Machine builders and small production shops need an arm that loads machines, packs small goods and assembles parts where there is no room for a large robot. We sell automation equipment from a catalogue and want to add a compact six-axis industrial arm. Buyers bolt it to a pedestal, connect it to our existing drive cabinet and fit their own gripper. It works indoors in dry, moderately dusty rooms, two shifts a day. Hoses and cables outside an arm snag on fixtures, so none may run along it. It must not fall when the power fails, and an overrun at the base turn at full speed must not wreck it. It is a middle-priced product: cost matters, but accuracy and uptime come first.

| Need | Target or limit |
|---|---|
| Volume | 1,200 a year |
| Reach, base axis to wrist centre | 905 mm |
| Payload | 7 kg, its centre up to 80 mm ahead of the tool face and 60 mm off its axis |
| Travel | base turn ±150°, forearm roll ±240°, wrist bend ±100° |
| Speed | first three axes 225°/s, next two 330°/s, tool turn 540°/s |
| Repeatability | ±0.05 mm |
| Mass | at most 60 kg |
| Fixed base, mating plugs off | within 250 mm wide and 300 mm long |
| Pedestal | four M10 bolts on a 168 mm square |
| Tool face | ISO 9409-1-31.5-4-M5 |
| Services at the forearm | ten signal lines, six switched air outlets in three pairs, one unswitched 6 mm air outlet |
| Cabinet | separate; six 200 V servo drives, 24 V for brakes |
| Protection | IP40 |

## Design

**What 7 kg asks of each joint**

I start with the links. The shoulder stands 65 mm ahead of the base axis, the upper arm is 400 mm long, and the wrist centre lies 430 mm along and 95 mm above the elbow axis. Stretched, that is 65 + 400 + √(430² + 95²) = 905 mm. With the shoulder on the base axis, the links would have to be 65 mm longer, and the payload alone would add 7 × 9.81 × 0.065 = 4.5 Nm at the shoulder, the joint that is hardest to satisfy.

The load's centre can lie 1.01 m from the shoulder, which makes 7 × 9.81 × 1.01 = 69 Nm. With the links' own weight I estimate about 162 Nm in all. At the wrist bend the load makes 7 × 9.81 × √(0.16² + 0.06²) = 11.7 Nm, or about 12 Nm with the wrist itself. At the tool turn it makes 4.1 Nm.

Repeatability settles the gears. One arcminute of backlash at the shoulder moves the tool face, 0.92 m away, by 0.27 mm, so ordinary planetary gears lose. All six joints get strain wave gears with their own crossed roller bearings.

**One-sided arm, hollow joints**

The upper arm lies wholly on one side. A fork would have to straddle the elbow drive, which is 155 mm long from ring face to cover, and its second leg would drive nothing. The price is up to about 30 Nm of twist when the arm is stretched, which puts only about 30,000 / (2 × 7,000 × 8) = 0.3 N/mm² of shear on the closed box between its ends.

No cable may run outside, so the harness passes through the middle of the first four joints. A housed motor has no hole there. The shoulder and elbow therefore get frameless motors on hollow shafts, in line with their gears:

- Shoulder: 2.4 Nm × 101 × 0.75 efficiency = 182 Nm. I declare 178 Nm, against 162 Nm needed. At 252.5°/s the gear's input turns at 252.5 / 6 × 101 = 4,250 rpm.
- Elbow: 1.27 × 101 × 0.75 = 96 Nm, declared as 87 Nm. The load takes 42 Nm, and I estimate under 30 Nm for the links.

The base joint lifts nothing. A 400 W motor stands upright beside the cable way and drives the gear by a 45:60 belt: 1.27 × 1.33 × 80 × 0.75 = 101 Nm, and it could peak at 285 Nm and turn the base at 285°/s. Its amplifier is set to at most 180 Nm and 240°/s, so that the base stop can catch an overrun. With an estimated 14.4 kg m² stretched out, or 16.6 with the rotor, 180 Nm reaches full speed in about 0.4 s. A 750 W motor with an 80 mm frame would need a barrel of about 226 mm even without clearance; the 60 mm frame fits in 204 mm.

Forearm roll uses a 150 W motor, a 25:45 belt and a 50:1 gear. Less 0.36 Nm of seal drag, it gives (0.477 × 1.8 − 0.36) × 51 × 0.75 = 19 Nm.

**Keeping motors out of the wrist**

If the tool-turn motor stood behind its gear, its tail would reach 89 mm behind the wrist centre. The fork's root is at 74 mm, so the wrist could not bend. Both 100 W wrist motors lie across the forearm instead and drive 1:1 belts under the side covers. The wrist bend has an 80:1 gear: 0.32 × 80 × 0.75 = 19 Nm. The tool turn goes through a cross shaft and a mitre pair to a 50:1 gear, which I declare at 7 Nm. Shims hold the mitre backlash to 0.06 mm at most; at 10 mm radius, divided by 50, that is 0.007 mm at a point 60 mm off the tool's axis. The tool-turn motor also turns with wrist bend, and the controller must correct for that. The wrist body is the mitre gears' grease case, closed by O-rings and a lip seal.

**Overruns**

The controller sets the ranges. Just beyond them, the first three axes have stops with urethane buffers. At the base, a 16 mm pin meets a 12 mm steel tooth at 87 mm radius. They touch 9.3° from centre, which leaves room for ±170°. At 240°/s the stretched arm carries ½ × 14.4 × 4.19² = 126 J, and about 146 J with the rotor. A motor still pushing at 180 Nm adds 180 × 26 / 87 = 54 J, which makes 200 J. Behind each base buffer lies an aluminium crush cup: 49 mm² of wall at about 190 MPa gives 9.4 kN, and 26 mm of stroke takes about 240 J. That leaves a fifth to spare, as the inertia is an estimate. Without the amplifier's limits the cup would have to take 205 + 85 = 290 J, and a stronger cup would push harder on the pin, the tooth and the gear's bearing. It is renewed after a hit. The shoulder has one smaller cup, at its rear stop.

**Castings, covers and the rest**

At 1,200 a year the six structural pieces are A356 gravity die castings with sand cores, T6 treated. The upper arm alone would need a 24 kg billet if milled. Pressure die casting would rule out the sand cores that make the boxes. Casting asks for 2° of draft, walls mostly 6 to 9 mm thick, and 2 mm of stock on most machined faces. Both ends of the upper arm open outward, so that its gear screws can be reached.

The covers are moulded in flame-retardant ABS with 2.4 mm walls, and one fork cover serves both sides. Plates and stays are laser-cut steel. Shafts, the trunnion and the tool flange are turned C45; motor cans, shields and the bearing cap are turned 6061. I buy the gears, motors, brakes, encoders, bearings, belts, valves and sockets. Several gear and motor shafts are made to order, which ties us to those suppliers.

**Wires that twist**

Loose fine-stranded wires and thin screened pairs cross the joints. The ties on either side of a joint sit far apart: forearm roll has 733 mm of free wire, so 270° is about 370° a metre if the twist spreads evenly. Three 4 mm hoses end in rotary fittings. Three double valves in the forearm feed six ports, and no wire or hose crosses the wrist bend. The encoders' backup cells sit in a drawer at the rear, which comes out without opening the 200 V panel.

**Assembly and service**

The shoulder and elbow drives are built on their gears at the bench. The turret takes the base gear and shoulder drive and is screwed to the base from below. Upper arm, elbow and forearm follow, then the harness through the rear window, the wrist, its belts and the covers. For lifting, a plugged M8 hole in the elbow takes an eyebolt.

**Check against the brief**

- Volume: processes suit 1,200 a year. Price: not costed; the castings and bought units must be priced before release.
- Reach: met, 905 mm.
- Payload: met by calculation at the elbow (87 Nm against 72), roll and wrist bend (19 against 12) and tool turn (7 against 4.1). Not yet shown at the shoulder, which is tightest, 178 Nm against an estimated 162 Nm, so finished link weights must be checked. If they bring the need above 178 Nm, the elbow and forearm must be lightened.
- Travel: met; ±170°, ±270° and ±120°.
- Speed: designed for 240°/s at the slowest of the first three axes, 378.75°/s at the next two and 606°/s at the tool. To be tested, as the roll motor must reach 5,800 rpm.
- Repeatability: to be tested.
- Mass: met by estimate, about 51 kg.
- Base: met, 220 × 265 mm over its sockets.
- Pedestal: met; four 12 mm holes on 168 mm. The shoulder's 433 Nm peak pulls about 1.3 kN on each of two bolts.
- Tool face: met; four M5 on 31.5 mm, with a 40 mm spigot.
- Services: met in number, with ten lines, six valve ports and one 6 mm outlet. That outlet's way narrows to 2.5 mm, so its flow must be measured.
- Cabinet: six 200 V motors and 24 V brakes, as asked. Whether the existing drives read these encoders and give the shoulder's 13 A peak isn't known yet and must be asked.
- No outside cables: met; the harness and hoses run inside from the base to the forearm.
- Power failure: the shoulder and elbow brakes each hold 4 × 101 = 404 Nm, against about 162 and 72 Nm. The brakes in the roll, wrist-bend and tool-turn motors must each hold up to 0.15 Nm; to be confirmed on delivery.
- IP40: to be tested. The test wire is 1 mm thick, so a 1 mm seam would let it in with any tolerance that widens it. The running seams are therefore 0.6 mm, and the drawings must hold each to ±0.25 mm, which makes the widest 0.85 mm. At the wrist a cast face couldn't keep to that, so a ring round each of the fork's bores is machined on the inside. At forearm roll the fork covers' rear edges lean away with their draft: beside them the seam is 0.6 mm only at their inner edge, which must stop the wire, and up to 2.1 mm outside. The covers have play on their screws, so they are set with a feeler gauge before the screws are tightened. IP40 lets fine dust in, so brakes, belts and encoders need a dust trial too.
- Two shifts: to be tested. The harness is a wear part of unknown life, and the roll wires suffer most if the twist gathers on the axis. Gear and belt life has still to be calculated for a typical duty cycle.
- Overrun: covered at the base by calculation, even with the motor still pushing: 200 J against about 240 J. To be tested. This holds as long as the base amplifier keeps to its 180 Nm and 240°/s; one that fails and passes them can still do damage. The shoulder's forward stop and both elbow stops have only buffers, so a fast overrun there can do damage and calls for an inspection. Both cases stay open until the client says whether the arm has to survive them; if so, it needs longer base cups, and cups at these three stops.

One more trade-off: the base and roll belts run round the harness, which must be drawn back to change them.

design.py (build123d, millimetres) builds the pieces and their assembly, and ends with product, the parts list, where each made piece names the folder of its shop programs. Part 1 of 5:

FILE: design.py
"""Six-axis industrial arm, 905 mm reach, 7 kg payload. Each link has its own frame: x forward, y to the left, z up."""
import math
from collections import namedtuple
from functools import cache

from build123d import *


def polar(r, angle, centre=(0, 0)):
    return centre[0] + r * math.cos(math.radians(angle)), centre[1] + r * math.sin(math.radians(angle))


def ring(pcd, count, start=0, centre=(0, 0)):
    return [polar(pcd / 2, start + 360 * k / count, centre) for k in range(count)]


def corners(u, v, centre=(0, 0)):
    return [(centre[0] + a * u, centre[1] + b * v) for a, b in ((1, 1), (-1, 1), (-1, -1), (1, -1))]


# ---- Axes
SHOULDER_X, SHOULDER_Z = 65, 350
ARM_LENGTH = 400
ROLL_Z, FOREARM_LENGTH = 95, 430
FLANGE_X = 80
POSE = {"J1": 3, "J2": 14, "J3": 107.5, "J4": 0, "J5": 4, "J6": 0}
TRAVEL = {"J1": (-170, 170), "J2": (-100, 135), "J3": (-136, 153), "J4": (-270, 270), "J5": (-120, 120), "J6": (-360, 360)}
OVERTRAVEL = 0.5  # degrees from a limit to its buffer

# ---- Common to castings and covers
STOCK = 2  # on machined faces
PRINT = 22  # length of core prints
DRAFT = math.tan(math.radians(2))
COVER_WALL = 2.4
COVER_ROUND, BOSS_ROUND = COVER_WALL / 2, COVER_WALL / 4  # between a cover's walls, and at the roots of its bosses
SHUT_OFF, SHUT_OFF_LEAN = 14, math.tan(math.radians(10))  # an arm cover's room runs on past its open edge, and ends in a slope
SEAM = 0.6  # held to 0.25 either way, to keep out the 1 mm wire of IP40
BOX_BLEND, NECK_BLEND, LUG_BLEND, BARREL_BLEND, NOSE_BLEND, BLISTER_BLEND, COVER_CORNER = 5, 7, 3, 9, 8, 4, 7

# ---- Base
BASE_TOP, BARREL_R, SKIRT_R, BARREL_WALL = 211, 102, 110, 8
FLARE_Z = (165, 204)
FOOT_HALF, FOOT_CORNER, FOOT_HIGH = 104, 28, 17
BOX_X, BOX_HALF, BOX_Z, BOX_CORNER = -135, 57, (3, 124), 8

# ---- Turret
TURRET_Z = BASE_TOP + SEAM
TURRET_WALL = 9
NECK = [  # z, rear, front, right, left, x of the widest line, scoop where the arm bows down
    (205, -110, 110, -110, 110, 0, 0), (217, -110, 110, -110, 110, 0, 0), (229, -110, 110, -110, 109, 0, 3), (241, -109, 110, -109, 105, 2, 13),
    (252, -106, 110, -106, 89, 16, 10), (264, -94, 112, -101, 70, 43, 2), (278, -77, 116, -97, 63, 62, 0), (296, -57, 122, -94, 59, 65, 0),
    (316, -38, 120, -89, 56, 65, 0), (338, -19, 112, -85, 53, 65, 0), (362, 2, 100, -80, 50, 65, 0)]
DRUM_Y, DRUM_R = (-111, 52), (72, 79)
RING_Y, RING_R = (62, 75), 98
RING_STEP = (4, 5)  # rebate round the J2 and J3 rings: wide, deep
CAP_Y = -120
PAD_Y, PAD_Z, PAD_SIZE = 121, 237, (54, 26)
LUG_X, LUG_HALF, LUG_Z = 129, 8, (228, 268)

# ---- Upper arm
ARM_Y = RING_Y[1] + SEAM
ARM_PARTING, ARM_SEAT_Y, ARM_FACE_Y = 96, 138, 163
ARM_LEVELS = [  # y, radius at the shoulder, radius at the elbow, half width of the waist
    (ARM_Y - STOCK, 91, 73, 33), (ARM_PARTING, 92, 74, 59), (ARM_SEAT_Y, 80, 67, 57), (152, 70, 59, 53), (ARM_FACE_Y, 61, 43, 47)]
ARM_BOW = [(75, 11, 0.55, 0), (155, 23, 0.16, 0), (240, 25, 0, 0), (320, 17, 0, 0.35)]  # z, x of the middle, share of each end in the width
ARM_WALL = 8
DISH_DEEP, DISH_END, DISH_RIM = 8, 205, 2
ARM_BOSSES, ARM_BOSS_D = [(73, 250), (-23, 237)], 15
SHOULDER_COVER_R, TOP_COVER_R = 87, 73

# ---- Elbow housing and forearm, which share one section
BEAM_HALF = 54
CROWN = [(0, 0), (22, 1.1), (43, 3)]  # y, and how far the outline has drawn in
SHOULDER = [(43, 3), (52, 4.6), (58, 8.5)]
SIDE_Y, OUTER_Y = SHOULDER[0][0], SHOULDER[-1][0]
BEAM_WALL = 6
ROLL_X = 227
ELBOW_BACK = [(105, ROLL_Z + BEAM_HALF), (20, 122), (-58, 46)]
ELBOW_R, ELBOW_OPEN_Y = 80, -52
GUSSET, GUSSET_HALF = [(196, 50), (120, 12), (62, -42)], 42
TOP_PAD_X, TOP_PAD_SIZE, TOP_PAD_Z = 106, (40, 62), 150
FORK_REAR = ROLL_X + SEAM - FOREARM_LENGTH
FORK_R, FORK_HALF, FORK_ROOT, FORK_CORNER = 51, 33, -74, 28
RELIEF_HALF, RELIEF_X, RELIEF_Z = 36.5, (-56, -8), 31
CHEEK_POCKET, CHEEK_POCKET_X, CHEEK_POCKET_Y = (32, 46), -58.5, 38.5
STUD_X, STUD_Y, STUD_D, STUD_Z = -187, 18, 11, 56
WRIST_MOTOR_X, WRIST_MOTOR_Z = -156, 26
BLISTER_Y, BLISTER_Z, BLISTER_SIZE = 84, 24.5, (70, 52)  # the right cover is the same piece

# ---- Wrist
WRIST_R, WRIST_HALF, NOSE_R, NOSE_X = 43, 32, 34.5, 52
CHEEK_FACE_Y, CHEEK_FACE_D = WRIST_HALF + SEAM, 76  # a machined ring round each cheek's bore stands proud of the cast face, and keeps the seam

# ---- Threads and screws: pitch, clearance hole, socket head's diameter and key
PITCH = {2: 0.4, 3: 0.5, 4: 0.7, 5: 0.8, 6: 1, 8: 1.25}
CLEAR = {2: 2.4, 3: 3.4, 4: 4.5, 5: 5.5, 6: 6.6}
COARSE = {3: 3.6}  # ISO 273, coarse series
HEAD = {2: 3.8, 3: 5.5, 4: 7, 5: 8.5, 6: 10, 8: 13}
KEY = {2: 1.5, 3: 2.5, 4: 3, 5: 4, 6: 5, 8: 6}
FIT = 0.04  # a pilot is this much under its seat
CLOSE_FIT = 0.02  # play of the pilots and hubs that centre a fast shaft, H7/h6
TIGHT = 0.01  # interference of a bearing's fast ring, and play of its floating one
PIN_TIGHT = 0.03  # interference of dowels and shrunk sockets
HUB_TIGHT = 0.015  # the small pulleys are keyed, and shrunk on at 140 C
LEAD_IN = 0.5
FLAT = 0.5  # under set screws
Key = namedtuple("Key", "wide long sunk")
SMALL_KEY, J1_KEY = Key(2, 8, 1.2), Key(5, 10, 3)  # DIN 6885 A for shafts of 8 and 14

# ---- Strain wave gears. Hollow hat units: z = 0 is the outer ring's mounting face, and z runs to the hub's face.
Hat = namedtuple("Hat", "ring thick pcd screw count pilot back hub face hub_pcd hub_screw hub_count spigot shaft nose bore cup")
SIZE_32 = Hat(142, 24, 132, 5, 12, 120, 6, 115, 44, 100, 5, 16, 85, 45, 45, 36, 82)  # J1 and J2
SIZE_25 = Hat(110, 17, 102, 4, 12, 92, 5, 90, 36, 77, 4, 16, 60, 38, 38, 29, 64)  # J3
SIZE_20 = Hat(90, 18, 83, 4, 8, 74, 5, 72, 32, 46, 4, 8, 34, 30, 35, 26, 50)  # J4
# Shaft ends, back covers and the size 20 hub and bore are machined to order, and differ from the stock units
HUB_START, SPIGOT_HIGH = 22.5, 3
RING_THICK, RING_WIDE = 3, 12  # steel rings spread the hub screws' load on the castings
# Cup units: z = 0 is the output face, and the unit lies under it.
Cup = namedtuple("Cup", "flange flange_z pcd own_screws sunk body length hub hub_pcd hub_screw cup pins pin_long")
SIZE_17 = Cup(74, (-25, -19), 66, 0, 3, 58, 25, 48, 29, 4, 44, 2, 10)  # J5
SIZE_14 = Cup(70, (-16, -3), 63, 6, 0, 50, 35, 54, 48, 3, 36, 1, 8)  # J6
CUP_SPIGOT, CUP_SCREWS, SMALL_SHAFT, SMALL_SHOULDER = 20, 6, 8, 10
PIN_ROOM = 1  # the dowels are pressed halfway into wrist body and tool flange, and slide into the gears with this much to spare
HUB_Y = (90, 102)  # the upper arm's two hub walls
J2_GEAR_Y, J3_GEAR_Y = HUB_Y[0] - SIZE_32.face, HUB_Y[0] - SIZE_25.face
J4_GEAR_X = ROLL_X + SEAM - SIZE_20.face
J5_FACE_Y, J5_WALL = 21, 5
J6_FACE_X = NOSE_X - SIZE_14.flange_z[0]
DECK_Z = (TURRET_Z - SIZE_32.face - 12, TURRET_Z - SIZE_32.face)
TURRET_FLOOR_Z = 230
J2_BULKHEAD_Y, J3_BULKHEAD_Y, J4_BULKHEAD_X = J2_GEAR_Y - 12, J3_GEAR_Y - 12, J4_GEAR_X - 10

# ---- Frameless drives of J2 and J3, in their gear's frame
Frameless = namedtuple("Frameless", "gear can length pcd stator stack gap")
J2_DRIVE = Frameless(SIZE_32, 104, 57, 94, 85, 32, 57)
J3_DRIVE = Frameless(SIZE_25, 89, 49, 79, 70, 24, 50)
END_TURNS, STATOR_STEP = 7, 1  # the winding stands out at both ends of the stack, which lies on a step of the can
STUB, COLLAR, COLLAR_WALL, SHAFT_BORE = 10, 13, 5.5, 28
ROTOR_SEAT, BRAKE_SEAT, ENCODER_SEAT, SHOULDER_GAP = 38, 34, 32, 1  # each shoulder stands that far behind a fixed face
STUB_KEY, BRAKE_KEY = Key(4, 8, 2.5), Key(3, 16, 1.8)  # DIN 6885 A, light sizes for hollow shafts
REAR_BEARING = (35, 47, 7)  # 6807
WAVE_GAP, WAVE_WIDE, WAVE_THICK, WAVE_PRESS = 1.5, 2.5, 0.3, 0.15  # a wave washer loads each floating outer ring
SHIELD_THICK, SHIELD_SUNK, SHIELD_SPIGOT = 11, 5.5, 2.5
BRAKE_D, BRAKE_THICK, BRAKE_SCREWS = 86, 22, ring(72, 3, 60)
CODE_RING_D, CODE_RING_THICK, READ_GAP, HEAD_THICK = 56, 7, 0.4, 6
ENCODER_SIZE, ENCODER_CENTRE, ENCODER_HOLES = (60, 22), (0, -30), [(25, -26), (-25, -26)]
J2_CLOCK = 240  # the J2 drive's sockets point down the neck

# ---- Housed servo motors: z = 0 is the flange; the sockets face +x, at (y, z)
Servo = namedtuple("Servo", "frame length pilot pcd screw shaft shaft_length power encoder")
SERVO_60 = Servo(60, 112, 50, 70, 5, 14, 20, (0, -50), (0, -88))  # J1, ordered with a short shaft
SERVO_40 = Servo(40, 128, 30, 46, 4, SMALL_SHAFT, 25, (0, -20), (0, -76))  # J4
SERVO_38 = Servo(38, 122, 30, 45, 3, SMALL_SHAFT, 11, (6, -92), (-6, -92))  # J5 and J6: short shaft, and sockets on the tail, outside the far cheek

# ---- Belts and pulleys, HTD 3M. A pulley's z = 0 is the middle of its belt.
BELT_PITCH, PITCH_LINE, BELT_THICK = 3, 0.38, 1.3
GAP_DEEP, GAP_R, GAP_FLANK, TIP_R = 1.28, 0.91, 15, 0.3
Pulley = namedtuple("Pulley", "teeth wide bore belt rims key", defaults=(0, None))
J1_PULLEY, J1_PINION = Pulley(60, 12, 35, 9), Pulley(45, 11, SERVO_60.shaft, 9, 2, J1_KEY)
J4_PULLEY, J4_PINION = Pulley(45, 10, 25, 6), Pulley(25, 8, SMALL_SHAFT, 6, 2, SMALL_KEY)
WRIST_PULLEY = J4_PINION._replace(rims=1)  # a pair has its rims at opposite edges of the belt
RIM_HIGH, RIM_THICK, RIM_FLARE = 1.5, 0.5, 0.2  # every belt has 1 mm of side play
PULLEY_WEB, PULLEY_SCREWS, PULLEY_SCREW = 6, 6, 3  # the J1 and J4 pulleys are screwed to the ends of the gears' shafts
J1_MOTOR_X, J1_MOTOR_Z, J1_PLATE, J1_BELT_Z = 54.3, 126, 4, 140  # the centres of a 267 mm belt
J1_POSTS, POST_Z = [(44, 52), (44, -52)], J1_MOTOR_Z + J1_PLATE
J4_MOTOR, J4_MOTOR_X, J4_BELT_X = (-32, ROLL_Z - 17), 159, 179
MOTOR_PLATE, PULLEY_GAP, SLOT_PLAY = 2, 1.5, 1.5
WRIST_BELT_Y, WRIST_SHAFT_Y = SIDE_Y + MOTOR_PLATE + PULLEY_GAP + WRIST_PULLEY.wide / 2, SIDE_Y + SERVO_38.shaft_length
BRACKET_THICK, BRACKET_BEND, BRACKET_FOOT, BRACKET_WIDE = 6, 9, 47, 32  # aluminium, to lead the J4 motor's heat into the casting
SHELF_Y, SHELF_SCREWS, SHELF_LANES = -10, [(126, 120), (141, 120)], [[(104, 114), (144, 114)], [(124, 126), (144, 126)]]
PLATE_SCREWS = [(-29, 10), (-29, -10), (31, 5)]  # from the J5 motor's axis

# ---- Wrist drive and tool flange
# Each mitre gear is keyed, and an end screw draws it onto a shim and a shoulder. The two shims are picked for 0.03 to 0.06 of backlash.
MITRE_TEETH, MITRE_R, MITRE_FRONT, MITRE_BACK, MITRE_KEY_Z = 20, 10, 8, 19, 14  # module 1, from the cone's apex
SHIM, END_WASHER, MITRE_SHAFT_END = 1, 1, MITRE_FRONT + 0.5
# The wrist is a sealed gear case: its cored face is washed and lacquered, and it holds 35 g of the reducers' grease, SK-2 type.
# Grease goes in under the mesh, which can be seen there, and comes out at the rear.
GREASE_PORTS, GREASE_THREAD = [("-Z", -40, (9, -9)), ("-X", -41, (0, 0))], 6
CROSS_SEAL, CROSS_SEAL_Y = (SMALL_SHOULDER, 14, 3), 26
ORing = namedtuple("ORing", "bore cord wide deep")
SIDE_O_RING, NOSE_O_RING = ORing(38, 1, 1.5, 0.8), ORing(SIZE_14.body, 1.5, 2.1, 1.2)  # with their grooves
TRUNNION_SPIGOT, TRUNNION_FLANGE, TRUNNION_Y, TRUNNION_SCREWS = 38, 54, (20, 26, 32, 45), ring(46, 4, 45)
FORK_BEARING, FORK_BEARING_Y, CROSS_BEARING = (25, 37, 7), 36, (8, 16, 5)  # 6805 and 688
CHEEK_SEAT_Y = J5_FACE_Y - SIZE_17.flange_z[1]
TOOL_DISC, TOOL_DISC_THICK, TOOL_SUNK = 56, 7, 3.5
TOOL_SPIGOT, TOOL_PCD, TOOL_SCREW, TOOL_PIN = 40, 31.5, 5, 5  # ISO 9409-1-31.5-4-M5
# Mastering, with J3 at 90 and the others at 0: J1 and J4 by a ground key in the notches across their seams, J2 and J3 by a ground pin
# through the upper arm under its covers, J5 by a pin through the right cheek, J6 by a gauge from the tool pin's hole to the wrist's side.
GAUGE, GAUGE_Z, GAUGE_PIN = 4, (-BEAM_HALF - 3, 2 - BEAM_HALF), (-SIZE_17.pcd / 2, 0)
J1_GAUGE, J1_GAUGE_DEEP = [(-SKIRT_R - 3, 0), (3 - SKIRT_R, 0)], 5
ARM_GAUGE, ARM_GAUGE_DEEP, ARM_GAUGES = 6, 10, {"J2": polar(81, 103), "J3": polar(65, 285)}

# ---- Forearm inside, valves and user ports
ROOM_X, ROOM_HALF, CEILING_Z, WINDOW_X = (-191, -80), 37, 47, (-179, -131)
HAND_WINDOW_X, HAND_WINDOW_Z = -106, -13  # beside the motor's tail each window reaches forward, for the valve block and the leads
ACCESS_D = 57
PORT_X, PORT_Y, DIRECT_PORT = (-99, -110, -121), (-2, 9), (-115, 23)
PORTS = [(x, y) for x in PORT_X for y in PORT_Y]
MANIFOLD_SCREWS, MANIFOLD_SEAT_Z = [(-88, -6), (-100, 23)], CEILING_Z + 3
MANIFOLD_X, MANIFOLD_Y, MANIFOLD_Z = (-127, -83), (-12.5, 27.5), (13, CEILING_Z)
GALLERY_Y, GALLERY_Z, AIR_WAY = sum(PORT_Y) / 2, 27, 2.5
OUTLET_SPOT = (3.5, 1)  # diameter and depth of the spot face, square to a slanted way, that its drill starts on
EXHAUST_Y = (GALLERY_Y - 10, GALLERY_Y + 10)
INLETS = [(-122.5, GALLERY_Y), (-119.5, GALLERY_Y - 10.5), (-119.5, GALLERY_Y + 10.5)]  # valve air, and the two direct hoses
CROSS_WAY = (-117.5, 20)  # joins the two direct inlets
TIE_BAR_THICK, TIE_BAR_SCREWS, TIE_BAR_EYE = 2, [(-104.5, 18.5), (-93.5, 18.5)], (-128, -4)  # anchors the wires behind the J4 twist
VALVE_X, VALVE_SIZE, VALVE_SCREW_Y, GASKET = (-88, -99, -110), (10, 70, 20), (GALLERY_Y - 13.5, GALLERY_Y + 13.5), 0.5
Socket = namedtuple("Socket", "flange thick pitch screw barrel high tail deep")
USER_SOCKET, USER_AT, USER_Z = Socket(27, 2.5, 20, 3, 17, 14, 16, 14), (-119, -21), 51

# ---- Base fittings
FOOT_HOLES, FOOT_HOLE_D = corners(84, 84), 12
FOOT_SEATS, FOOT_SEAT_D, FOOT_SEAT_Z = corners(104, 104), 80, 15
DATUM_AT, DATUM_HALF, DATUM_HIGH = 103, 42, 4
BOTTOM_D, BOTTOM_Z, BOTTOM_SCREWS = 196, (3, 7), [polar(90, a) for a in (70, 135, 225, 290)]
PANEL_THICK, PANEL_Z = 4, sum(BOX_Z) / 2
PANEL_SCREWS = corners(49, 52, (0, PANEL_Z))
MOTOR_SOCKET, MOTOR_SOCKET_AT = Socket(43, 4, 34.9, 3, 38.1, 24, 36, 8), (-23, 55)  # bayonet shell size 24
M23_SOCKET, SIGNAL_SOCKET_AT, ENCODER_SOCKET_AT = Socket(28, 4, 22.6, 3, 23, 22, 20, 8), (30, 31), (30, 62)  # M23 x 1
PANEL_SOCKETS, SOCKET_PLAY = [(MOTOR_SOCKET, MOTOR_SOCKET_AT), (M23_SOCKET, SIGNAL_SOCKET_AT), (M23_SOCKET, ENCODER_SOCKET_AT)], 0.5
AIR_INLETS, EARTH_AT, EARTH_TERMINAL_AT = {4: (-31, 22), 6: (-11, 22)}, (7, 70), (7, 18)
AIR_BLOCK_X, AIR_BLOCK_HALF, AIR_BLOCK_Z, AIR_BLOCK_WAY_Z = (-22, -2), 25, (BOTTOM_Z[1], BOTTOM_Z[1] + 19), 15  # under the J1 axis
AIR_BLOCK_PORTS, AIR_BLOCK_SCREWS = [(-8, y) for y in (-11, 0, 11)], [(-16, -20), (-16, 20)]  # valve air, and the two direct hoses
TURRET_EARTH, ARM_EARTH = polar(47.5, -25), (30, -8)  # on the J2 end shield and the shoulder hub
ELBOW_EARTH, FOREARM_EARTH = SHELF_LANES[0][0], (-92, 10)  # on the motor shelf and the left cheek
BACKUP_SIZE, BACKUP_HOLES, SPACER, BOARD = (88, 56), corners(39, 23), 5, 1.6
HATCH_Z, HATCH_SIZE, HATCH_THICK, HATCH_WINDOW = 98.5, (84, 39), 3, (62, 33)
HATCH_SCREWS = [(y, HATCH_Z) for y in (-37, 37)]
TRAY_FOOT, TRAY_Z, TRAY_LONG, TRAY_THICK, BACKUP_OFF = 22, 83, 118, 3, 53
TRAY_SCREWS, TRAY_TIE = [(6, y) for y in (-20, 0, 20)], (-18, TRAY_LONG - 6)
CELL_ROWS, CELL_PEGS, CELL_PEG_D = (17.8, -0.2), [(-23.25, 6), (23.25, -6)], 2.64  # AA holders

# ---- Hard stops: a groove with a urethane buffer in each end. At J2 and J3 a steel dog runs in it; at J1 a pin drives a slider along it.
# Behind both buffers of J1 and the rear one of J2 lies a crush cup, which folds in an overrun at speed and is then renewed.
Stop = namedtuple("Stop", "radius angle groove deep")
J1_STOP, J2_STOP, J3_STOP = Stop(87, 0, 16, 14), Stop(81, 280, 12, 11), Stop(63, 24, 12, 11)
Crush = namedtuple("Crush", "stop d long")
J1_CRUSH, J2_CRUSH = Crush(J1_STOP, 12, 45), Crush(J2_STOP, 10, 35)  # about 9.5 kN over 26 mm, and 8.5 kN over 19 mm
CRUSH_WALL, CRUSH_HEAD, CRUSH_SEAT = 1.5, 4, 5
STOP_PROUD, STOP_PIN, STOP_PIN_DEEP = 11, 16, 24
DOG_WIDE, DOG_LONG, DOG_DEEP, DOG_SUNK, DOG_PLAY = 10, 28, 11, 4.5, 0.1
LEDGE_R, LEDGE_WIDE, LEDGE_SWEEP, LEDGE_Z = 94, 40, 50, (177, 199)
SLIDER_THICK, SLIDER_FOOT, SLIDER_TOOTH, SLIDER_HIGH = 14, 32, 12, 25.5

# ---- Cable ways: tube's diameter, wall, length, and the bore of its guide bushes. Each is brazed into a screwed flange.
Tube = namedtuple("Tube", "d wall length bore")
TUBES = {"J1": Tube(32, 2, 104, 25), "J2": Tube(25, 1, 165, 21), "J3": Tube(25, 1, 148, 21), "J4": Tube(22, 1, 72, 18)}
Flange = namedtuple("Flange", "tube d pilot long screw holes")
J1_FLANGE, ARM_FLANGE = Flange(TUBES["J1"], 53, 37, 6.5, 3, ring(46, 3)), Flange(TUBES["J2"], 46, 30, 8, 3, ring(38, 3, 60))
J4_FLANGE = Flange(TUBES["J4"], 54, SIZE_20.spigot, 7, SIZE_20.hub_screw, ring(SIZE_20.hub_pcd, SIZE_20.hub_count, HUB_START))  # under the hub screws
J1_FLANGE_Z, BRAZE_GAP = TURRET_FLOOR_Z - J1_FLANGE.long, 0.1
BUSH_LENGTH, BUSH_RIM = 10, 1.5
STAY_THICK, STAY_WIDE, STAY_X, STAY_HIGH, STAY_TIE, STAY_HOLES = 2, 12, (-16, 8.5), 40, 35, [(-2, 0), (-11, 0)]
STAY_POST, BRAKE_STAY_R, ARM_STAY, ARM_STAY_Y = (-20, -65), 35, (12, 68), 96
STAY_POST_HOLES, STAY_POST_THICK = ring(math.dist(*STAY_HOLES), 2, 90, STAY_POST), 9  # a rib, so that it freezes with the deck
TIE_HOLE = 4

# ---- Cover screws
COVER_FLOOR = 3  # under a screw's head
SHOULDER_COVER_SCREWS = [polar(77, 54), polar(77, 112), polar(67, 174), polar(67, -8)]
TOP_COVER_SCREWS = [polar(r, a, (0, ARM_LENGTH)) for r, a in ((62, 323), (62, 251), (51, 17), (51, 107), (51, 197))]
CAP_SCREWS = ring(120, 4, 15, (SHOULDER_X, SHOULDER_Z))
DOME_Y = -80
ELBOW_COVER_SCREWS = [(208, 62), (208, 128), (100, 138), (110, 52), *(polar(71.5, a) for a in (200, 320, 130))]
FORK_COVER_SCREWS = [(42.5, 0), (-66, 44), (-66, -44), (-196.5, 22)]
TOP_PLUG, TOP_PLUG_Z = (52, 42), 127
LIFT_EYE, LIFT_EYE_X, LIFT_THREAD = (25, 0), 2 - ELBOW_R, 15  # seat for a DIN 580 M8 eyebolt, uppermost when the arm is folded
USER_PITCH = {"turret": 32, "elbow": 36}


# ---------------------------------------------------------------- Sketches and features
X, Y, Z = Vector(1, 0, 0), Vector(0, 1, 0), Vector(0, 0, 1)
CUT, KEEP = Mode.SUBTRACT, Mode.INTERSECT


def level(z):
    """A plane for sketches in x and y."""
    return Plane.XY.offset(z)


def side(y):
    """A plane for sketches in x and z."""
    return Plane.XZ.offset(-y)


def across(x):
    """A plane for sketches in y and z."""
    return Plane.YZ.offset(x)


def about_y(x=0, z=0):
    return Plane((x, 0, z), x_dir=-Z, z_dir=Y)


def about_x(y=0, z=0):
    return Plane((0, y, z), x_dir=-Z, z_dir=X)


def outline(points, plane=Plane.XY):
    """A sketch through corners (u, v) or (u, v, radius)."""
    with BuildSketch() as sketch:
        add(Face(Wire.make_polygon([p[:2] for p in points])))
        for u, v, radius in (p for p in points if len(p) == 3):
            fillet(sketch.vertices().sort_by_distance((u, v, 0))[0], radius)
    return plane * sketch.face()


def oblong(wide, high, radius, centre=(0, 0), plane=Plane.XY):
    return outline([(*p, radius) if radius else p for p in corners(wide / 2, high / 2, centre)], plane)


def disc(d, centre=(0, 0), plane=Plane.XY):
    return plane * Face(Wire.make_circle(d / 2, Plane((*centre, 0))))


def turned(profile, plane=Plane.XY, mode=Mode.ADD):
    """Revolves corners (radius, height) about the plane's normal."""
    upright = Plane(plane.origin, x_dir=plane.x_dir, z_dir=-plane.y_dir)
    revolve(outline(profile, upright), Axis(plane.origin, plane.z_dir), mode=mode)


def sleeve(outer, bore, low, high, plane=Plane.XY, mode=Mode.ADD):
    turned([(bore / 2, low), (outer / 2, low), (outer / 2, high), (bore / 2, high)], plane, mode)


def cone(d, small, large, plane=Plane.XY, mode=Mode.ADD, slope=DRAFT):
    """A drafted boss or pin, d across at the height of its small end."""
    turned([(0, small), (d / 2, small), (d / 2 + slope * abs(large - small), large), (0, large)], plane, mode)


def block(xs, ys, zs, mode=Mode.ADD, radius=0):
    extrude(oblong(xs[1] - xs[0], ys[1] - ys[0], radius, (sum(xs) / 2, sum(ys) / 2), level(zs[0])), zs[1] - zs[0], dir=Z, mode=mode)


# ---------------------------------------------------------------- Outer shapes, as cast
@cache
def base_skin():
    lean = FOOT_HALF * DRAFT * 0.75
    with BuildPart() as skin:
        near, far = FOOT_HALF + lean / 2, FOOT_HALF - lean / 2
        plan = [(near, 0), (far, FOOT_HALF, FOOT_CORNER), (-far, FOOT_HALF, FOOT_CORNER), (-near, 0), (-far, -FOOT_HALF, FOOT_CORNER), (far, -FOOT_HALF, FOOT_CORNER)]
        edge = FOOT_HALF + 1
        roof = [(0, -STOCK - lean), (edge, -STOCK), (edge, FOOT_HIGH, 5), (0, FOOT_HIGH + lean), (-edge, FOOT_HIGH, 5), (-edge, -STOCK)]
        extrude(outline(roof, across(0)), 2 * FOOT_HALF, both=True)
        turned([(0, 2), (BARREL_R + 9, 2), (BARREL_R + 9, FOOT_HIGH - 1), (BARREL_R + 1.5, FOOT_HIGH + 2.5, 6), (BARREL_R - 1, FOOT_HIGH + 12), (0, FOOT_HIGH + 12)], Plane((0, 0, 0), x_dir=-X, z_dir=Z))
        extrude(outline(plan), 2 * FOOT_HIGH, both=True, mode=KEEP)
        top = BASE_TOP + STOCK
        turned([(0, 1), (BARREL_R, 1), (BARREL_R, FLARE_Z[0], 150), (SKIRT_R, FLARE_Z[1], 20), (SKIRT_R, top), (0, top + 10)], Plane((0, 0, 0), x_dir=-X, z_dir=Z))
        low, high = BOX_Z
        rise = BOX_HALF * DRAFT
        box = [(0, low - rise), (BOX_HALF, low, 3), (BOX_HALF, high, BOX_CORNER), (0, high + rise), (-BOX_HALF, high, BOX_CORNER), (-BOX_HALF, low, 3)]
        back = BOX_X - STOCK
        extrude(outline(box, across(0)), -back + 2 * rise, dir=-X)
        extrude(outline([(back - rise, 0), (back + rise, 2 * BOX_HALF), (back - 20, 2 * BOX_HALF), (back - 20, -2 * BOX_HALF), (back + rise, -2 * BOX_HALF)]), BASE_TOP, both=True, mode=CUT)
        on_barrel = [e for e in skin.edges() if all(abs(math.hypot(p.X, p.Y) - BARREL_R) < 0.01 and p.X < 0 for p in e.positions((0, 0.5, 1)))]
        fillet([e for e in on_barrel if 2 * FOOT_HIGH < e.center().Z < high + 5 and abs(e.center().Y) > 1], BOX_BLEND)
    return skin.part


def neck_section(z, rear, front, right, left, widest, scoop, inset=0):
    points = []
    for c, s in ring(2, 24, 180):
        less = inset + scoop * (2 * max(c, 0) * max(s, 0)) ** 2
        points.append((widest + c * ((front - widest if c > 0 else widest - rear) - less), s * ((left if s > 0 else -right) - less), z))
    return Face(Wire([Edge.make_spline([Vector(p) for p in points], periodic=True, parameters=list(range(len(points) + 1)))]))


J2_AXIS = Plane((SHOULDER_X, 0, SHOULDER_Z), x_dir=Z - X, z_dir=Y)


@cache
def turret_skin():
    with BuildPart() as skin:
        loft([neck_section(*row) for row in NECK])
        far, near = DRUM_Y[0] - STOCK, RING_Y[1] + STOCK
        long = 2 * DRUM_Y[1] - far
        turned([(0, far - 6), (DRUM_R[0], far), (2 * DRUM_R[1] - DRUM_R[0], long), (0, long)], J2_AXIS)
        fillet(skin.edges(Select.NEW), NECK_BLEND)
        sleeve(2 * RING_R - 10, 0, RING_Y[1], long + 1, J2_AXIS, CUT)
        lug = [(NECK[0][0], LUG_X, LUG_HALF), (LUG_Z[0], LUG_X, LUG_HALF), (LUG_Z[1], SKIRT_R - 1, LUG_HALF - 2)]
        loft([outline([(95, -half - 2), (x, -half + 1, 3), (x, half - 1, 3), (95, half + 2)], level(z)) for z, x, half in lug], ruled=True)
        fillet(skin.edges(Select.NEW).filter_by_position(Axis.Z, TURRET_Z, LUG_Z[1]), LUG_BLEND)
        turned([(0, DRUM_Y[1] - 6), (DRUM_R[1] - 1, DRUM_Y[1] - 6), (DRUM_R[1], DRUM_Y[1], 8), (RING_R, RING_Y[0], 3), (RING_R, near), (0, near + 8)], J2_AXIS)
        wide, high = PAD_SIZE
        loft([oblong(wide + 6, high + 2, high / 2, (0, PAD_Z - 1), side(80)), oblong(wide, high, high / 2 - 1, (0, PAD_Z), side(PAD_Y + STOCK))])
        fillet(skin.edges(Select.NEW), LUG_BLEND)
        under = TURRET_Z - STOCK
        edge = LUG_X + 5
        extrude(outline([(0, under - 3.6), (edge, under + 0.5), (edge, under - 20), (-edge, under - 20), (-edge, under + 0.5)], side(0)), edge, both=True, mode=CUT)
    return skin.part


def arm_section(y, shoulder, elbow, waist, inset=0):
    """The upper arm seen from the side: a round end about each axis, and a bowed waist."""
    shoulder, elbow, waist = shoulder - inset, elbow - inset, waist - inset
    top = (0, ARM_LENGTH)
    low = Edge.make_three_point_arc(*(polar(shoulder, a) for a in (166, 270, 362)))
    high = Edge.make_three_point_arc(*(polar(elbow, a, top) for a in (14, 105, 196)))
    rows = [(x, z, waist + a * (shoulder - waist) + b * (elbow - waist)) for z, x, a, b in ARM_BOW]
    front = Edge.make_spline([low @ 1, *(Vector(x + half, z) for x, z, half in rows), high @ 0], [low % 1, high % 0])
    rear = Edge.make_spline([high @ 1, *(Vector(x - half, z) for x, z, half in rows[::-1]), low @ 0], [high % 1, low % 0])
    return side(y) * Face(Wire([low, front, high, rear]))


@cache
def arm_dish(grow=0):
    """The scoop in the arm's outer face, deepest at the shoulder."""
    face = ARM_LEVELS[-1][1:]
    floor = lambda z: ARM_FACE_Y - grow - DISH_DEEP * (1 - z / DISH_END)
    with BuildPart() as dish:
        loft([arm_section(ARM_FACE_Y + rise, *face, DISH_RIM - rise - 1.4 * grow) for rise in (-14 - grow, 1)])
        extrude(outline([(floor(-100), -100), (floor(450), 450), (200, 450), (200, -100)], across(0)), 150, both=True, mode=KEEP)
    return dish.part


@cache
def arm_crown(wall=0):
    """The arm outside the covers' seat, or with a wall the room under it."""
    seat, middle, face = ARM_LEVELS[2:]
    with BuildPart() as crown:
        loft([arm_section(*seat, 1.1 * wall), arm_section(middle[0] - wall / 2, *middle[1:], 0.9 * wall), arm_section(face[0] - wall, *face[1:], 0.55 * wall)])
        add(arm_dish(wall), mode=CUT)
    return crown.part


@cache
def arm_skin():
    with BuildPart() as skin:
        loft([arm_section(*row) for row in ARM_LEVELS[:3]], ruled=True)
        add(arm_crown())
        for boss in ARM_BOSSES:
            cone(ARM_BOSS_D - 2, ARM_FACE_Y + STOCK, ARM_SEAT_Y + 2, about_y(*boss))
    return skin.part


def beam(section, rows, hands=(1, -1)):
    """Lofts a side outline through the rows of the crown or the shoulder."""
    for hand in hands:
        loft([section(hand * y, inset) for y, inset in rows])


def elbow_section(y, inset, front=None):
    (x0, z0), (x1, z1), (x2, z2) = ELBOW_BACK
    front = front or ROLL_X + STOCK + (OUTER_Y - abs(y)) * DRAFT
    under = ROLL_Z - BEAM_HALF + inset
    back = Edge.make_spline([Vector(x0, z0 - inset), Vector(x1 + 0.5 * inset, z1 - 0.87 * inset), Vector(x2 + 0.8 * inset, z2 - 0.6 * inset)], [-X, Vector(-0.55, -0.83)])
    rest = Wire.make_polygon([back @ 1, (0, 0), (30, under), (front, under), (front, z0 - inset), back @ 0], close=False)
    return side(y) * Face(Wire([back, *rest.edges()]))


def gusset_section(y, inset):
    sweep = Edge.make_three_point_arc(*((x - 0.6 * inset, z + 0.8 * inset) for x, z in GUSSET))
    return side(y) * Face(Wire([sweep, *Wire.make_polygon([sweep @ 1, (10, 0), (40, 70), (GUSSET[0][0] - 10, 70), sweep @ 0], close=False).edges()]))


def barrel_collar():
    """The blend from the beam's side up to the barrel; it runs out over the beam's shoulders."""
    r, top = ELBOW_R - 2, OUTER_Y + BARREL_BLEND + 1
    with BuildPart() as collar:
        turned([(r - 2, SIDE_Y), (r + BARREL_BLEND + 1, SIDE_Y), (r + BARREL_BLEND + 1, OUTER_Y), (r, OUTER_Y, BARREL_BLEND), (r, top), (r - 2, top)], about_y())
        loft([elbow_section(*SHOULDER[-1]), elbow_section(top, SHOULDER[-1][1] + BARREL_BLEND)], mode=KEEP)
    return collar.part


@cache
def elbow_skin():
    far, near = ELBOW_OPEN_Y - STOCK, RING_Y[1] + STOCK
    with BuildPart() as skin:
        beam(elbow_section, CROWN)
        beam(elbow_section, SHOULDER)
        for hand in (1, -1):
            loft([gusset_section(hand * y, inset) for y, inset in ((0, 0), (GUSSET_HALF - 4, 1.5), (GUSSET_HALF, 5))], ruled=True)
        turned([(0, -OUTER_Y - 2), (ELBOW_R - 2, -OUTER_Y - 2), (ELBOW_R, 0), (ELBOW_R - 2, near), (0, near)], about_y())
        add(barrel_collar())
        wide, long = TOP_PAD_SIZE
        plan = [(wide / 2 + 1, 0), (wide / 2, long / 2, 12), (-wide / 2, long / 2, 12), (-wide / 2 - 1, 0), (-wide / 2, -long / 2, 12), (wide / 2, -long / 2, 12)]
        extrude(outline(plan, Plane((TOP_PAD_X, 0, TOP_PAD_Z + 1))), 8, dir=-Z)
        split(bisect_by=side(far), keep=Keep.BOTTOM)
    return skin.part


def fork_section(y, inset, rear=None, corner=0):
    rear = rear or FORK_REAR - STOCK - (SIDE_Y + STOCK - abs(y)) * DRAFT
    r, half = FORK_R - inset, BEAM_HALF - inset
    nose = Edge.make_three_point_arc((0, -r), (r, 0), (0, r))
    flanks = [Edge.make_bezier((0, s * r), (-40, s * r), (-40, s * half), (-90, s * half), (-130, s * half), (rear + corner, s * half)) for s in (1, -1)]
    rounds = [Edge.make_tangent_arc((rear + corner, s * half), -X, (rear, s * (half - corner))) for s in (1, -1) if corner]
    return side(y) * Face(Wire([nose, flanks[0], *rounds[:1], Edge.make_line((rear, half - corner), (rear, corner - half)), *rounds[1:], flanks[1]]))


@cache
def forearm_skin():
    with BuildPart() as skin:
        beam(fork_section, [*CROWN[:2], (SIDE_Y + STOCK, CROWN[2][1] + 0.2)])
        for hand in (1, -1):
            cone(STUD_D - 2, STUD_Z + 1, BEAM_HALF - 4, Plane((STUD_X, hand * STUD_Y, 0)), slope=0.6)
            loft([oblong(*(size + more for size in CHEEK_POCKET), 8, (CHEEK_POCKET_X, 0), side(hand * y)) for y, more in ((CHEEK_POCKET_Y, 0), (SIDE_Y + STOCK + 1, 1))], mode=CUT)
    return skin.part


@cache
def fork_gap():
    """The gap between the cheeks, relieved where the J6 gear swings in."""
    with BuildPart() as gap:
        block((FORK_ROOT, FORK_R + PRINT), (-FORK_HALF, FORK_HALF), (-BEAM_HALF - PRINT, BEAM_HALF + PRINT), radius=FORK_CORNER)
        for s in (1, -1):
            relief = [(RELIEF_X[0], s * (BEAM_HALF + PRINT)), (RELIEF_X[0], s * (RELIEF_Z + 14)), (-39, s * RELIEF_Z, 4), (RELIEF_X[1], s * (FORK_R - 2)), (RELIEF_X[1], s * (BEAM_HALF + PRINT))]
            extrude(outline(relief, side(0)), RELIEF_HALF, both=True)
    return gap.part


@cache
def wrist_skin():
    half, wide, flare = WRIST_HALF + STOCK, 2 * WRIST_HALF, 2 * WRIST_HALF * DRAFT
    with BuildPart() as skin:
        turned([(0, -wide), (WRIST_R + flare, -wide), (WRIST_R - flare, wide), (0, wide)], Plane((0, 0, 0), x_dir=-X, z_dir=Y))
        turned([(0, 10), (NOSE_R - 1, 10), (NOSE_R + 0.5, 76), (0, 76)], Plane((0, 0, 0), x_dir=Z - Y, z_dir=X))
        fillet(skin.edges(Select.NEW), NOSE_BLEND)
        turned([(0, NOSE_X + STOCK + 3), (2 * NOSE_R, NOSE_X + STOCK - 3), (2 * NOSE_R, 80), (0, 80)], about_x(), CUT)
        block((-wide, wide), (0, half), (-wide, wide), KEEP)
        mirror(about=Plane.XZ)
    return skin.part


def blister(wall=0):
    wide, high = (size - 2 * wall for size in BLISTER_SIZE)
    centre = (WRIST_MOTOR_X, BLISTER_Z)
    loft([oblong(wide, high, high / 2 - 2, centre, side(SIDE_Y)), oblong(wide - 7, high - 2, high / 2 - 3, centre, side(BLISTER_Y - wall))])


def blister_collar():
    """The blend from the cover's face up to the blister; it runs out over the cover's shoulder."""
    y, inset = SHOULDER[-1]
    with BuildPart() as collar:
        block((2 * FORK_REAR, 0), (SIDE_Y, y), (-2 * BEAM_HALF, 2 * BEAM_HALF))
        blister()
        fillet(collar.edges(Select.NEW).group_by(Axis.Y, tol_digits=2)[-1], BLISTER_BLEND)
        loft([fork_section(y + rise, inset + rise, FORK_REAR + 1) for rise in (0, BLISTER_BLEND + 1)], mode=KEEP)
    return collar.part


@cache
def fork_cover_form(wall=0):
    """The left cover as a solid, or with a wall the room in it. The blister takes a wrist motor's brake and encoder."""
    with BuildPart() as form:
        loft([fork_section(y - k * wall / 2, inset + wall * (1 - k / 4), FORK_REAR + wall + k / 2, COVER_CORNER - wall) for k, (y, inset) in enumerate(SHOULDER)])
        if wall:
            fillet(form.faces().sort_by(Axis.Y)[-1].edges(), COVER_ROUND)
        blister(wall)
        fillet(form.faces().sort_by(Axis.Y)[-1].edges(), 3.5 - wall)
        if not wall:
            add(blister_collar())
    return form.part


# ---------------------------------------------------------------- Machined features
# up: the way a feature opens; at: its mouth along that axis; points: (x, y), (x, z) or (y, z) in the mouth's plane;
# over: how far above the mouth it is cleared too; core: the diameter that is open already, or that a rebate leaves standing.
Feature = namedtuple("Feature", "kind name up at points d depth over core", defaults=(0, 0, 0))
WAYS = {"+X": X, "-X": -X, "+Y": Y, "-Y": -Y, "+Z": Z, "-Z": -Z}
POINT = math.tan(math.radians(20))  # a 140 degree drill's point, over its radius
RUN_OUT = 3  # pitches of plain hole under a blind thread


def mouth(up, at, point):
    u, v = point
    return Plane({"X": (at, u, v), "Y": (u, at, v), "Z": (u, v, at)}[up[1]], x_dir=Y if up[1] == "X" else X, z_dir=WAYS[up])


def hole_profile(f):
    r = f.d / 2
    if f.kind == "tap":
        pilot, floor = (f.d - PITCH[f.d]) / 2, -f.depth - RUN_OUT * PITCH[f.d]
        return [(0, f.over), (r, f.over), (r, -f.depth), (pilot, -f.depth), (pilot, floor), (0, floor - pilot * POINT)]
    if f.kind == "ream":
        return [(0, f.over), (r, f.over), (r, -f.depth), (r - 0.1, -f.depth), (r - 0.1, -f.depth - 1), (0, -f.depth - 1 - (r - 0.1) * POINT)]
    if f.kind == "blind":
        return [(0, f.over), (r, f.over), (r, -f.depth), (0, -f.depth - r * POINT)]
    if f.kind == "seat":
        return [(0, 0), (r + LEAD_IN, 0), (r, -LEAD_IN), (r, -f.depth), (0, -f.depth)]
    inner = f.core / 2 if f.kind == "rebate" else 0
    return [(inner, f.over), (r, f.over), (r, -f.depth), (inner, -f.depth)]


def cutter(f):
    with BuildPart() as tool:
        turned(hole_profile(f))
    return tool.part


def groove_sketch(points, wide):
    """A round-ended groove from one point to another, or along an arc through three."""
    with BuildSketch() as sketch:
        SlotArc(Edge.make_three_point_arc(*points) if len(points) == 3 else Edge.make_line(*points), wide)
    return sketch.face()


def machine(features):
    for f in features:
        way = WAYS[f.up]
        plane = {"X": across, "Y": side, "Z": level}[f.up[1]](f.at + f.over * sum(way))
        if f.kind == "flat":
            extrude(outline(f.points, plane), f.over, dir=-way, mode=CUT)
        elif f.kind in ("groove", "notch"):
            extrude(plane * groove_sketch(f.points, f.d), f.over + f.depth, dir=-way, mode=CUT)
        else:
            tool = cutter(f)
            with Locations([mouth(f.up, f.at, p) for p in f.points]):
                add(tool, mode=CUT)


def threads(features):
    """The tapped holes of a bought unit."""
    return [{"male": False, "d": f.d, "pitch": PITCH[f.d], "from": list(m.origin), "to": list(m.origin - m.z_dir * f.depth)}
            for f in features if f.kind.startswith("tap") for m in (mouth(f.up, f.at, p) for p in f.points)]


def shifted(points, by):
    return [(u + by[0], v + by[1]) for u, v in points]


def ring_holes(gear, centre=(0, 0)):
    return ring(gear.pcd, gear.count, 0, centre)


def hub_holes(gear, centre=(0, 0)):
    return ring(gear.hub_pcd, gear.hub_count, HUB_START, centre)


def socket_holes(socket, centre=(0, 0)):
    return corners(socket.pitch / 2, socket.pitch / 2, centre)


def gear_seat(name, gear, up, rim, at, bulkhead, centre):
    """Pocket, pilot bore and screw ring for a hat unit's outer ring."""
    return [Feature("pocket", f"{name} gear pocket", up, rim, [centre], gear.ring + 1, rim - at, 0, gear.pilot - 2 * STOCK),
            Feature("seat", f"{name} gear pilot H7", up, at, [centre], gear.pilot, at - bulkhead + 1, 0, gear.pilot - 2 * STOCK),
            Feature("tap through", f"{name} gear screws", up, at, ring_holes(gear, centre), gear.screw, at - bulkhead)]


def screw_face(gear):
    return gear.hub_pcd + RING_WIDE + 1


def buffer_angles(stop, swing):
    beyond = OVERTRAVEL + math.degrees((DOG_LONG + stop.groove) / 2 / stop.radius)
    return stop.angle + swing[0] - beyond, stop.angle + swing[1] + beyond


def arc(radius, ends, centre=(0, 0)):
    return [polar(radius, a, centre) for a in (ends[0], sum(ends) / 2, ends[1])]


def spanned(stop, length):
    return math.degrees(math.asin(length / stop.radius))


def crush_angle(crush, buffer, hand):
    """The bearing of a crush cup's middle; it lies along the groove's inner wall, with its head on the buffer."""
    return buffer + hand * spanned(crush.stop, (crush.long + crush.stop.groove) / 2)


def crush_point(crush, buffer, hand, along, out=0):
    angle, r = crush_angle(crush, buffer, hand), crush.stop.radius + (crush.d - crush.stop.groove) / 2 + DOG_PLAY
    return polar(along, angle + 90 * hand, polar(r + out, angle))


def groove_end(crush, buffer, hand):
    return crush_angle(crush, buffer, hand) + hand * spanned(crush.stop, (crush.long - crush.stop.groove) / 2 - LEAD_IN)


def crush_seat(up, at, crush, buffer, hand):
    """A cut across the groove's end gives the cup's rim a flat to stand on."""
    ends = [crush_point(crush, buffer, hand, (crush.long - CRUSH_SEAT) / 2, s * (crush.d / 2 - 0.4)) for s in (-1, 1)]
    return Feature("groove", "crush cup seat", up, at, ends, CRUSH_SEAT, crush.stop.deep)


def gauge_hole(name, up, at, centre, deep=ARM_GAUGE_DEEP):
    return Feature("ream", f"{name} gauge pin H7", up, at, shifted([ARM_GAUGES[name]], centre), ARM_GAUGE, deep)

def arm_hub(name, gear, centre, stop, ends):
    """The upper arm's seats for a gear's hub and a cable tube, its gauge hole, and the groove that its stop dog runs in."""
    floor = HUB_Y[0] + SPIGOT_HIGH + 0.5
    return [Feature("pocket", f"{name} hub pocket", "-Y", ARM_Y, [centre], gear.hub + 3, HUB_Y[0] - ARM_Y),
            Feature("seat", f"{name} hub pilot H7", "-Y", HUB_Y[0], [centre], gear.spigot, floor - HUB_Y[0]),
            Feature("seat", f"{name} tube pilot H7", "-Y", floor, [centre], ARM_FLANGE.pilot, HUB_Y[1] + STOCK + 1 - floor),
            Feature("groove", f"{name} stop groove", "-Y", ARM_Y, arc(stop.radius, ends, centre), stop.groove, stop.deep),
            gauge_hole(name, "-Y", ARM_Y, centre, stop.deep + 7),
            Feature("face", f"{name} screw face", "+Y", HUB_Y[1], [centre], screw_face(gear), 0, STOCK),
            Feature("drill", f"{name} hub screws", "+Y", HUB_Y[1], hub_holes(gear, centre), CLEAR[gear.hub_screw], HUB_Y[1] - HUB_Y[0]),
            Feature("tap", f"{name} tube screws", "+Y", HUB_Y[1], shifted(ARM_FLANGE.holes, centre), ARM_FLANGE.screw, HUB_Y[1] - floor + 1)]


def dog_at(stop, centre):
    return polar(stop.radius, stop.angle, centre)


def dog_seat(name, stop, centre):
    ends = ring(DOG_LONG - DOG_WIDE, 2, stop.angle + 90, dog_at(stop, centre))
    return [Feature("groove", f"{name} dog pocket", "+Y", RING_Y[1], ends, DOG_WIDE, DOG_DEEP),
            Feature("tap", f"{name} dog screw", "+Y", RING_Y[1] - DOG_DEEP, [dog_at(stop, centre)], 4, 9)]


def keyseat(key, d, z, run_out=0):
    half = (key.long - key.wide) / 2
    return Feature("groove", "keyseat", "+X", d / 2, [(0, z - half - run_out), (0, z + half)], key.wide, key.sunk)


def cut_keyway(key, bore, zs):
    block((0, bore / 2 + key.wide - key.sunk + 0.2), (-key.wide / 2, key.wide / 2), zs, CUT)


def end_tap(z):
    return Feature("tap", "end screw", "-Z", z, [(0, 0)], 3, 7.5)


def sealed_seat(name, up, at, d, deep, core, seal):
    """A pilot bore with a recess round its mouth for a face O-ring."""
    return [Feature("pocket", f"{name} O-ring recess", up, at, [(0, 0)], d + 2 * seal.wide, seal.deep, 0, d - 2 * STOCK),
            Feature("seat", f"{name} pilot H7", up, at - seal.deep * sum(WAYS[up]), [(0, 0)], d, deep - seal.deep, 0, core)]


def cup_pins(gear):
    return ring(gear.hub_pcd, gear.pins)


def nose_holes(gear):
    return ring((gear.nose + gear.bore) / 2, PULLEY_SCREWS)


CENTRE, J2_CENTRE, J3_CENTRE, ROLL_CENTRE = (0, 0), (SHOULDER_X, SHOULDER_Z), (0, ARM_LENGTH), (0, ROLL_Z)
DATUM_CUTTER = 10
J1_BUFFERS = [180 + s * spanned(J1_STOP, (SLIDER_FOOT + J1_STOP.groove - 0.6) / 2) for s in (-1, 1)]  # they nip the slider
J2_BUFFERS, J3_BUFFERS = buffer_angles(J2_STOP, TRAVEL["J2"]), buffer_angles(J3_STOP, (90 - TRAVEL["J3"][1], 90 - TRAVEL["J3"][0]))
J1_CUPS, J2_CUP = [(J1_CRUSH, buffer, hand) for buffer, hand in zip(J1_BUFFERS, (-1, 1))], (J2_CRUSH, J2_BUFFERS[0], -1)
J1_GROOVE = arc(J1_STOP.radius, [groove_end(*cup) for cup in J1_CUPS])
BASE_FEATURES = [
    Feature("flat", "foot", "-Z", 0, corners(126, 110, (-16, 0)), 0, 0, 6),
    Feature("pocket", "bottom plate recess", "-Z", 0, [CENTRE], BOTTOM_D + 1, BOTTOM_Z[1], 0, 160),
    Feature("groove", "front locating edge", "-Z", 0, [(DATUM_AT + DATUM_CUTTER / 2, s * DATUM_HALF) for s in (-1, 1)], DATUM_CUTTER, DATUM_HIGH),
    Feature("groove", "side locating edge", "-Z", 0, [(s * DATUM_HALF, DATUM_AT + DATUM_CUTTER / 2) for s in (-1, 1)], DATUM_CUTTER, DATUM_HIGH),
    Feature("back face", "bolt seats", "-Z", FOOT_SEAT_Z, FOOT_SEATS, FOOT_SEAT_D, 6),
    Feature("drill", "floor bolts", "-Z", 0, FOOT_HOLES, FOOT_HOLE_D, FOOT_SEAT_Z),
    Feature("tap", "bottom plate screws", "-Z", BOTTOM_Z[1], BOTTOM_SCREWS, 4, 9),
    Feature("face", "motor and stay posts", "-Z", POST_Z, [*J1_POSTS, STAY_POST], 20, 0, STOCK),
    Feature("tap", "motor plate screws", "-Z", POST_Z, J1_POSTS, 6, 14),
    Feature("tap", "stay screws", "-Z", POST_Z, STAY_POST_HOLES, 3, 6),
    Feature("face", "top rim", "+Z", BASE_TOP, [CENTRE], 2 * SKIRT_R + 8, 0, 6, 170),
    Feature("face", "deck", "+Z", DECK_Z[1], [CENTRE], SIZE_32.hub + 10, 0, STOCK, SIZE_32.spigot - 2 * STOCK),
    Feature("seat", "J1 hub pilot H7", "+Z", DECK_Z[1], [CENTRE], SIZE_32.spigot, DECK_Z[1] - DECK_Z[0] + STOCK + 1, 0, SIZE_32.spigot - 2 * STOCK),
    Feature("drill", "J1 hub screws", "+Z", DECK_Z[1], hub_holes(SIZE_32), CLEAR[SIZE_32.hub_screw], DECK_Z[1] - DECK_Z[0]),
    Feature("under face", "J1 screw face", "+Z", DECK_Z[0], [CENTRE], screw_face(SIZE_32), 2 * STOCK, 0, SIZE_32.spigot),
    Feature("groove", "J1 stop groove", "+Z", LEDGE_Z[1], J1_GROOVE, J1_STOP.groove, J1_STOP.deep),
    *[crush_seat("+Z", LEDGE_Z[1], *cup) for cup in J1_CUPS],
    Feature("notch", "J1 gauge notch", "+Z", BASE_TOP, J1_GAUGE, GAUGE, J1_GAUGE_DEEP),
    Feature("flat", "panel face", "-X", BOX_X, corners(62, 68, (0, PANEL_Z)), 0, 0, 4.5),
    Feature("tap", "panel screws", "-X", BOX_X, PANEL_SCREWS, 4, 9),
]
TURRET_FEATURES = [
    Feature("face", "underside", "-Z", TURRET_Z, [CENTRE], 2 * LUG_X + 6, 0, 7),
    Feature("seat", "J1 gear pilot H7", "-Z", TURRET_Z, [CENTRE], SIZE_32.pilot, SIZE_32.back + 0.5),
    Feature("pocket", "J1 flange recess", "-Z", TURRET_Z + SIZE_32.back, [CENTRE], J1_FLANGE.d + 1, J1_FLANGE_Z - TURRET_Z - SIZE_32.back),
    Feature("seat", "J1 tube pilot H7", "-Z", J1_FLANGE_Z, [CENTRE], J1_FLANGE.pilot, J1_FLANGE.long + 1),
    Feature("tap through", "J1 tube screws", "-Z", J1_FLANGE_Z, J1_FLANGE.holes, J1_FLANGE.screw, J1_FLANGE.long),
    Feature("ream", "J1 stop pin", "-Z", TURRET_Z, [dog_at(J1_STOP, CENTRE)], STOP_PIN - PIN_TIGHT, STOP_PIN_DEEP),
    Feature("tap", "J1 gear screws", "-Z", TURRET_Z, ring_holes(SIZE_32), 5, 12.5),
    Feature("notch", "J1 gauge notch", "-Z", TURRET_Z, J1_GAUGE, GAUGE, J1_GAUGE_DEEP),
    Feature("face", "cap face", "-Y", DRUM_Y[0], [J2_CENTRE], 2 * DRUM_R[0] + 6, 0, 4, 100),
    Feature("tap", "cap screws", "-Y", DRUM_Y[0], CAP_SCREWS, 4, 9),
    Feature("face", "ring face", "+Y", RING_Y[1], [J2_CENTRE], 2 * RING_R + 1, 0, 5, 130),
    Feature("rebate", "ring rebate", "+Y", RING_Y[1], [J2_CENTRE], 2 * (RING_R - RING_STEP[0] + 10), RING_STEP[1], 20, 2 * (RING_R - RING_STEP[0])),
    *gear_seat("J2", SIZE_32, "+Y", RING_Y[1], J2_GEAR_Y, J2_BULKHEAD_Y, J2_CENTRE),
    *dog_seat("J2", J2_STOP, J2_CENTRE),
    gauge_hole("J2", "+Y", RING_Y[1], J2_CENTRE),
    Feature("flat", "user pad", "+Y", PAD_Y, corners(32, 18, (0, PAD_Z)), 0, 0, STOCK),
    Feature("tap", "user holes", "+Y", PAD_Y, [(s * USER_PITCH["turret"] / 2, PAD_Z) for s in (1, -1)], 8, 12),
]
ARM_FEATURES = [
    Feature("flat", "inner face", "-Y", ARM_Y, corners(95, 283, (0, 191)), 0, 0, STOCK),
    Feature("face", "shoulder cover seat", "+Y", ARM_SEAT_Y, [CENTRE], 2 * SHOULDER_COVER_R, 0, 27, 118),
    Feature("face", "top cover seat", "+Y", ARM_SEAT_Y, [J3_CENTRE], 2 * TOP_COVER_R, 0, 27, 86),
    *arm_hub("J2", SIZE_32, CENTRE, J2_STOP, (groove_end(*J2_CUP), J2_BUFFERS[1])),
    crush_seat("-Y", ARM_Y, *J2_CUP),
    *arm_hub("J3", SIZE_25, J3_CENTRE, J3_STOP, J3_BUFFERS),
    Feature("tap", "cover screws", "+Y", ARM_SEAT_Y, SHOULDER_COVER_SCREWS + TOP_COVER_SCREWS, 4, 9),
    Feature("groove", "stay pad", "+Y", ARM_STAY_Y, shifted([(-14, 0), (6, 0)], ARM_STAY), 16, 0, 8),
    Feature("tap", "stay screws", "+Y", ARM_STAY_Y, shifted(STAY_HOLES, ARM_STAY), 3, 6),
    Feature("tap", "earth", "+Y", HUB_Y[1], [ARM_EARTH], 4, 10.5),
    Feature("face", "user bosses", "+Y", ARM_FACE_Y, ARM_BOSSES, 20, 0, STOCK),
    Feature("tap", "user holes", "+Y", ARM_FACE_Y, ARM_BOSSES, 5, 7.5),
]
ELBOW_FEATURES = [
    Feature("flat", "cover face", "-Y", ELBOW_OPEN_Y, corners(160, 118, (76, 34)), 0, 0, STOCK),
    Feature("tap", "cover screws", "-Y", ELBOW_OPEN_Y, ELBOW_COVER_SCREWS, 3, 6.5),
    *[Feature("groove", "motor shelf", "-Y", SHELF_Y, lane, 20, 0, STOCK) for lane in SHELF_LANES],
    Feature("tap through", "J4 bracket screws", "-Y", SHELF_Y, SHELF_SCREWS, 5, 10),
    Feature("tap through", "earth", "-Y", SHELF_Y, [ELBOW_EARTH], 4, 10),
    Feature("face", "ring face", "+Y", RING_Y[1], [CENTRE], 2 * ELBOW_R + 2, 0, STOCK, 100),
    Feature("rebate", "ring rebate", "+Y", RING_Y[1], [CENTRE], 2 * (ELBOW_R - RING_STEP[0] + 9), RING_STEP[1], 0, 2 * (ELBOW_R - RING_STEP[0] - 1)),
    *gear_seat("J3", SIZE_25, "+Y", RING_Y[1], J3_GEAR_Y, J3_BULKHEAD_Y, CENTRE),
    *dog_seat("J3", J3_STOP, CENTRE),
    gauge_hole("J3", "+Y", RING_Y[1], CENTRE),
    Feature("flat", "roll face", "+X", ROLL_X, corners(62, 58, ROLL_CENTRE), 0, 0, 6),
    *gear_seat("J4", SIZE_20, "+X", ROLL_X, J4_GEAR_X, J4_BULKHEAD_X, ROLL_CENTRE),
    Feature("notch", "J4 gauge notch", "+X", ROLL_X, [(0, ROLL_Z + z) for z in GAUGE_Z], GAUGE, GAUGE),
    Feature("flat", "user pad", "+Z", TOP_PAD_Z, corners(23, 34, (TOP_PAD_X, 0)), 0, 0, 1),
    Feature("tap", "user holes", "+Z", TOP_PAD_Z, [(TOP_PAD_X, s * USER_PITCH["elbow"] / 2) for s in (1, -1)], 5, 8),
    Feature("counterbore", "plug seat", "+Z", TOP_PLUG_Z, [TOP_PLUG], 10, 0, 12),
    Feature("tap", "plug", "+Z", TOP_PLUG_Z, [TOP_PLUG], 5, 7.5),
    Feature("face", "eyebolt seat", "-X", LIFT_EYE_X, [LIFT_EYE], 20, 0, STOCK),
    Feature("tap through", "eyebolt", "-X", LIFT_EYE_X, [LIFT_EYE], 8, LIFT_THREAD),
]
CHEEK_SCREWS = ring(SIZE_17.pcd, CUP_SCREWS, 30)


def cheek(up, hand):
    """The two cheeks are alike, turned half round the forearm's axis, and are bored in line from the left."""
    turn = lambda points: [(x, hand * z) for x, z in points]
    cored = SIZE_17.body - 2 * STOCK
    return [Feature("flat", "cover face", up, hand * SIDE_Y, corners(132, 56, (-77, 0)), 0, 0, STOCK),
            Feature("pocket", "flange recess", up, hand * SIDE_Y, [CENTRE], SIZE_17.flange + 0.6, SIDE_Y - CHEEK_SEAT_Y, 0, cored),
            Feature("seat", "cheek bore H7", up, hand * CHEEK_SEAT_Y, [CENTRE], SIZE_17.body, 2 * SIDE_Y if hand > 0 else 2 * LEAD_IN, 0, cored),
            Feature("under face", "seam face", up, hand * CHEEK_FACE_Y, [CENTRE], CHEEK_FACE_D + 4, 2 * STOCK, 0, SIZE_17.body),
            Feature("tap through", "cheek screws", up, hand * CHEEK_SEAT_Y, CHEEK_SCREWS, 3, CHEEK_SEAT_Y - CHEEK_FACE_Y),
            Feature("tap", "cover screws", up, hand * SIDE_Y, turn(FORK_COVER_SCREWS), 3, 6.5),
            Feature("tap through", "motor plate screws", up, hand * SIDE_Y, turn(shifted(PLATE_SCREWS, (WRIST_MOTOR_X, -WRIST_MOTOR_Z))), 3, SIDE_Y - ROOM_HALF)]
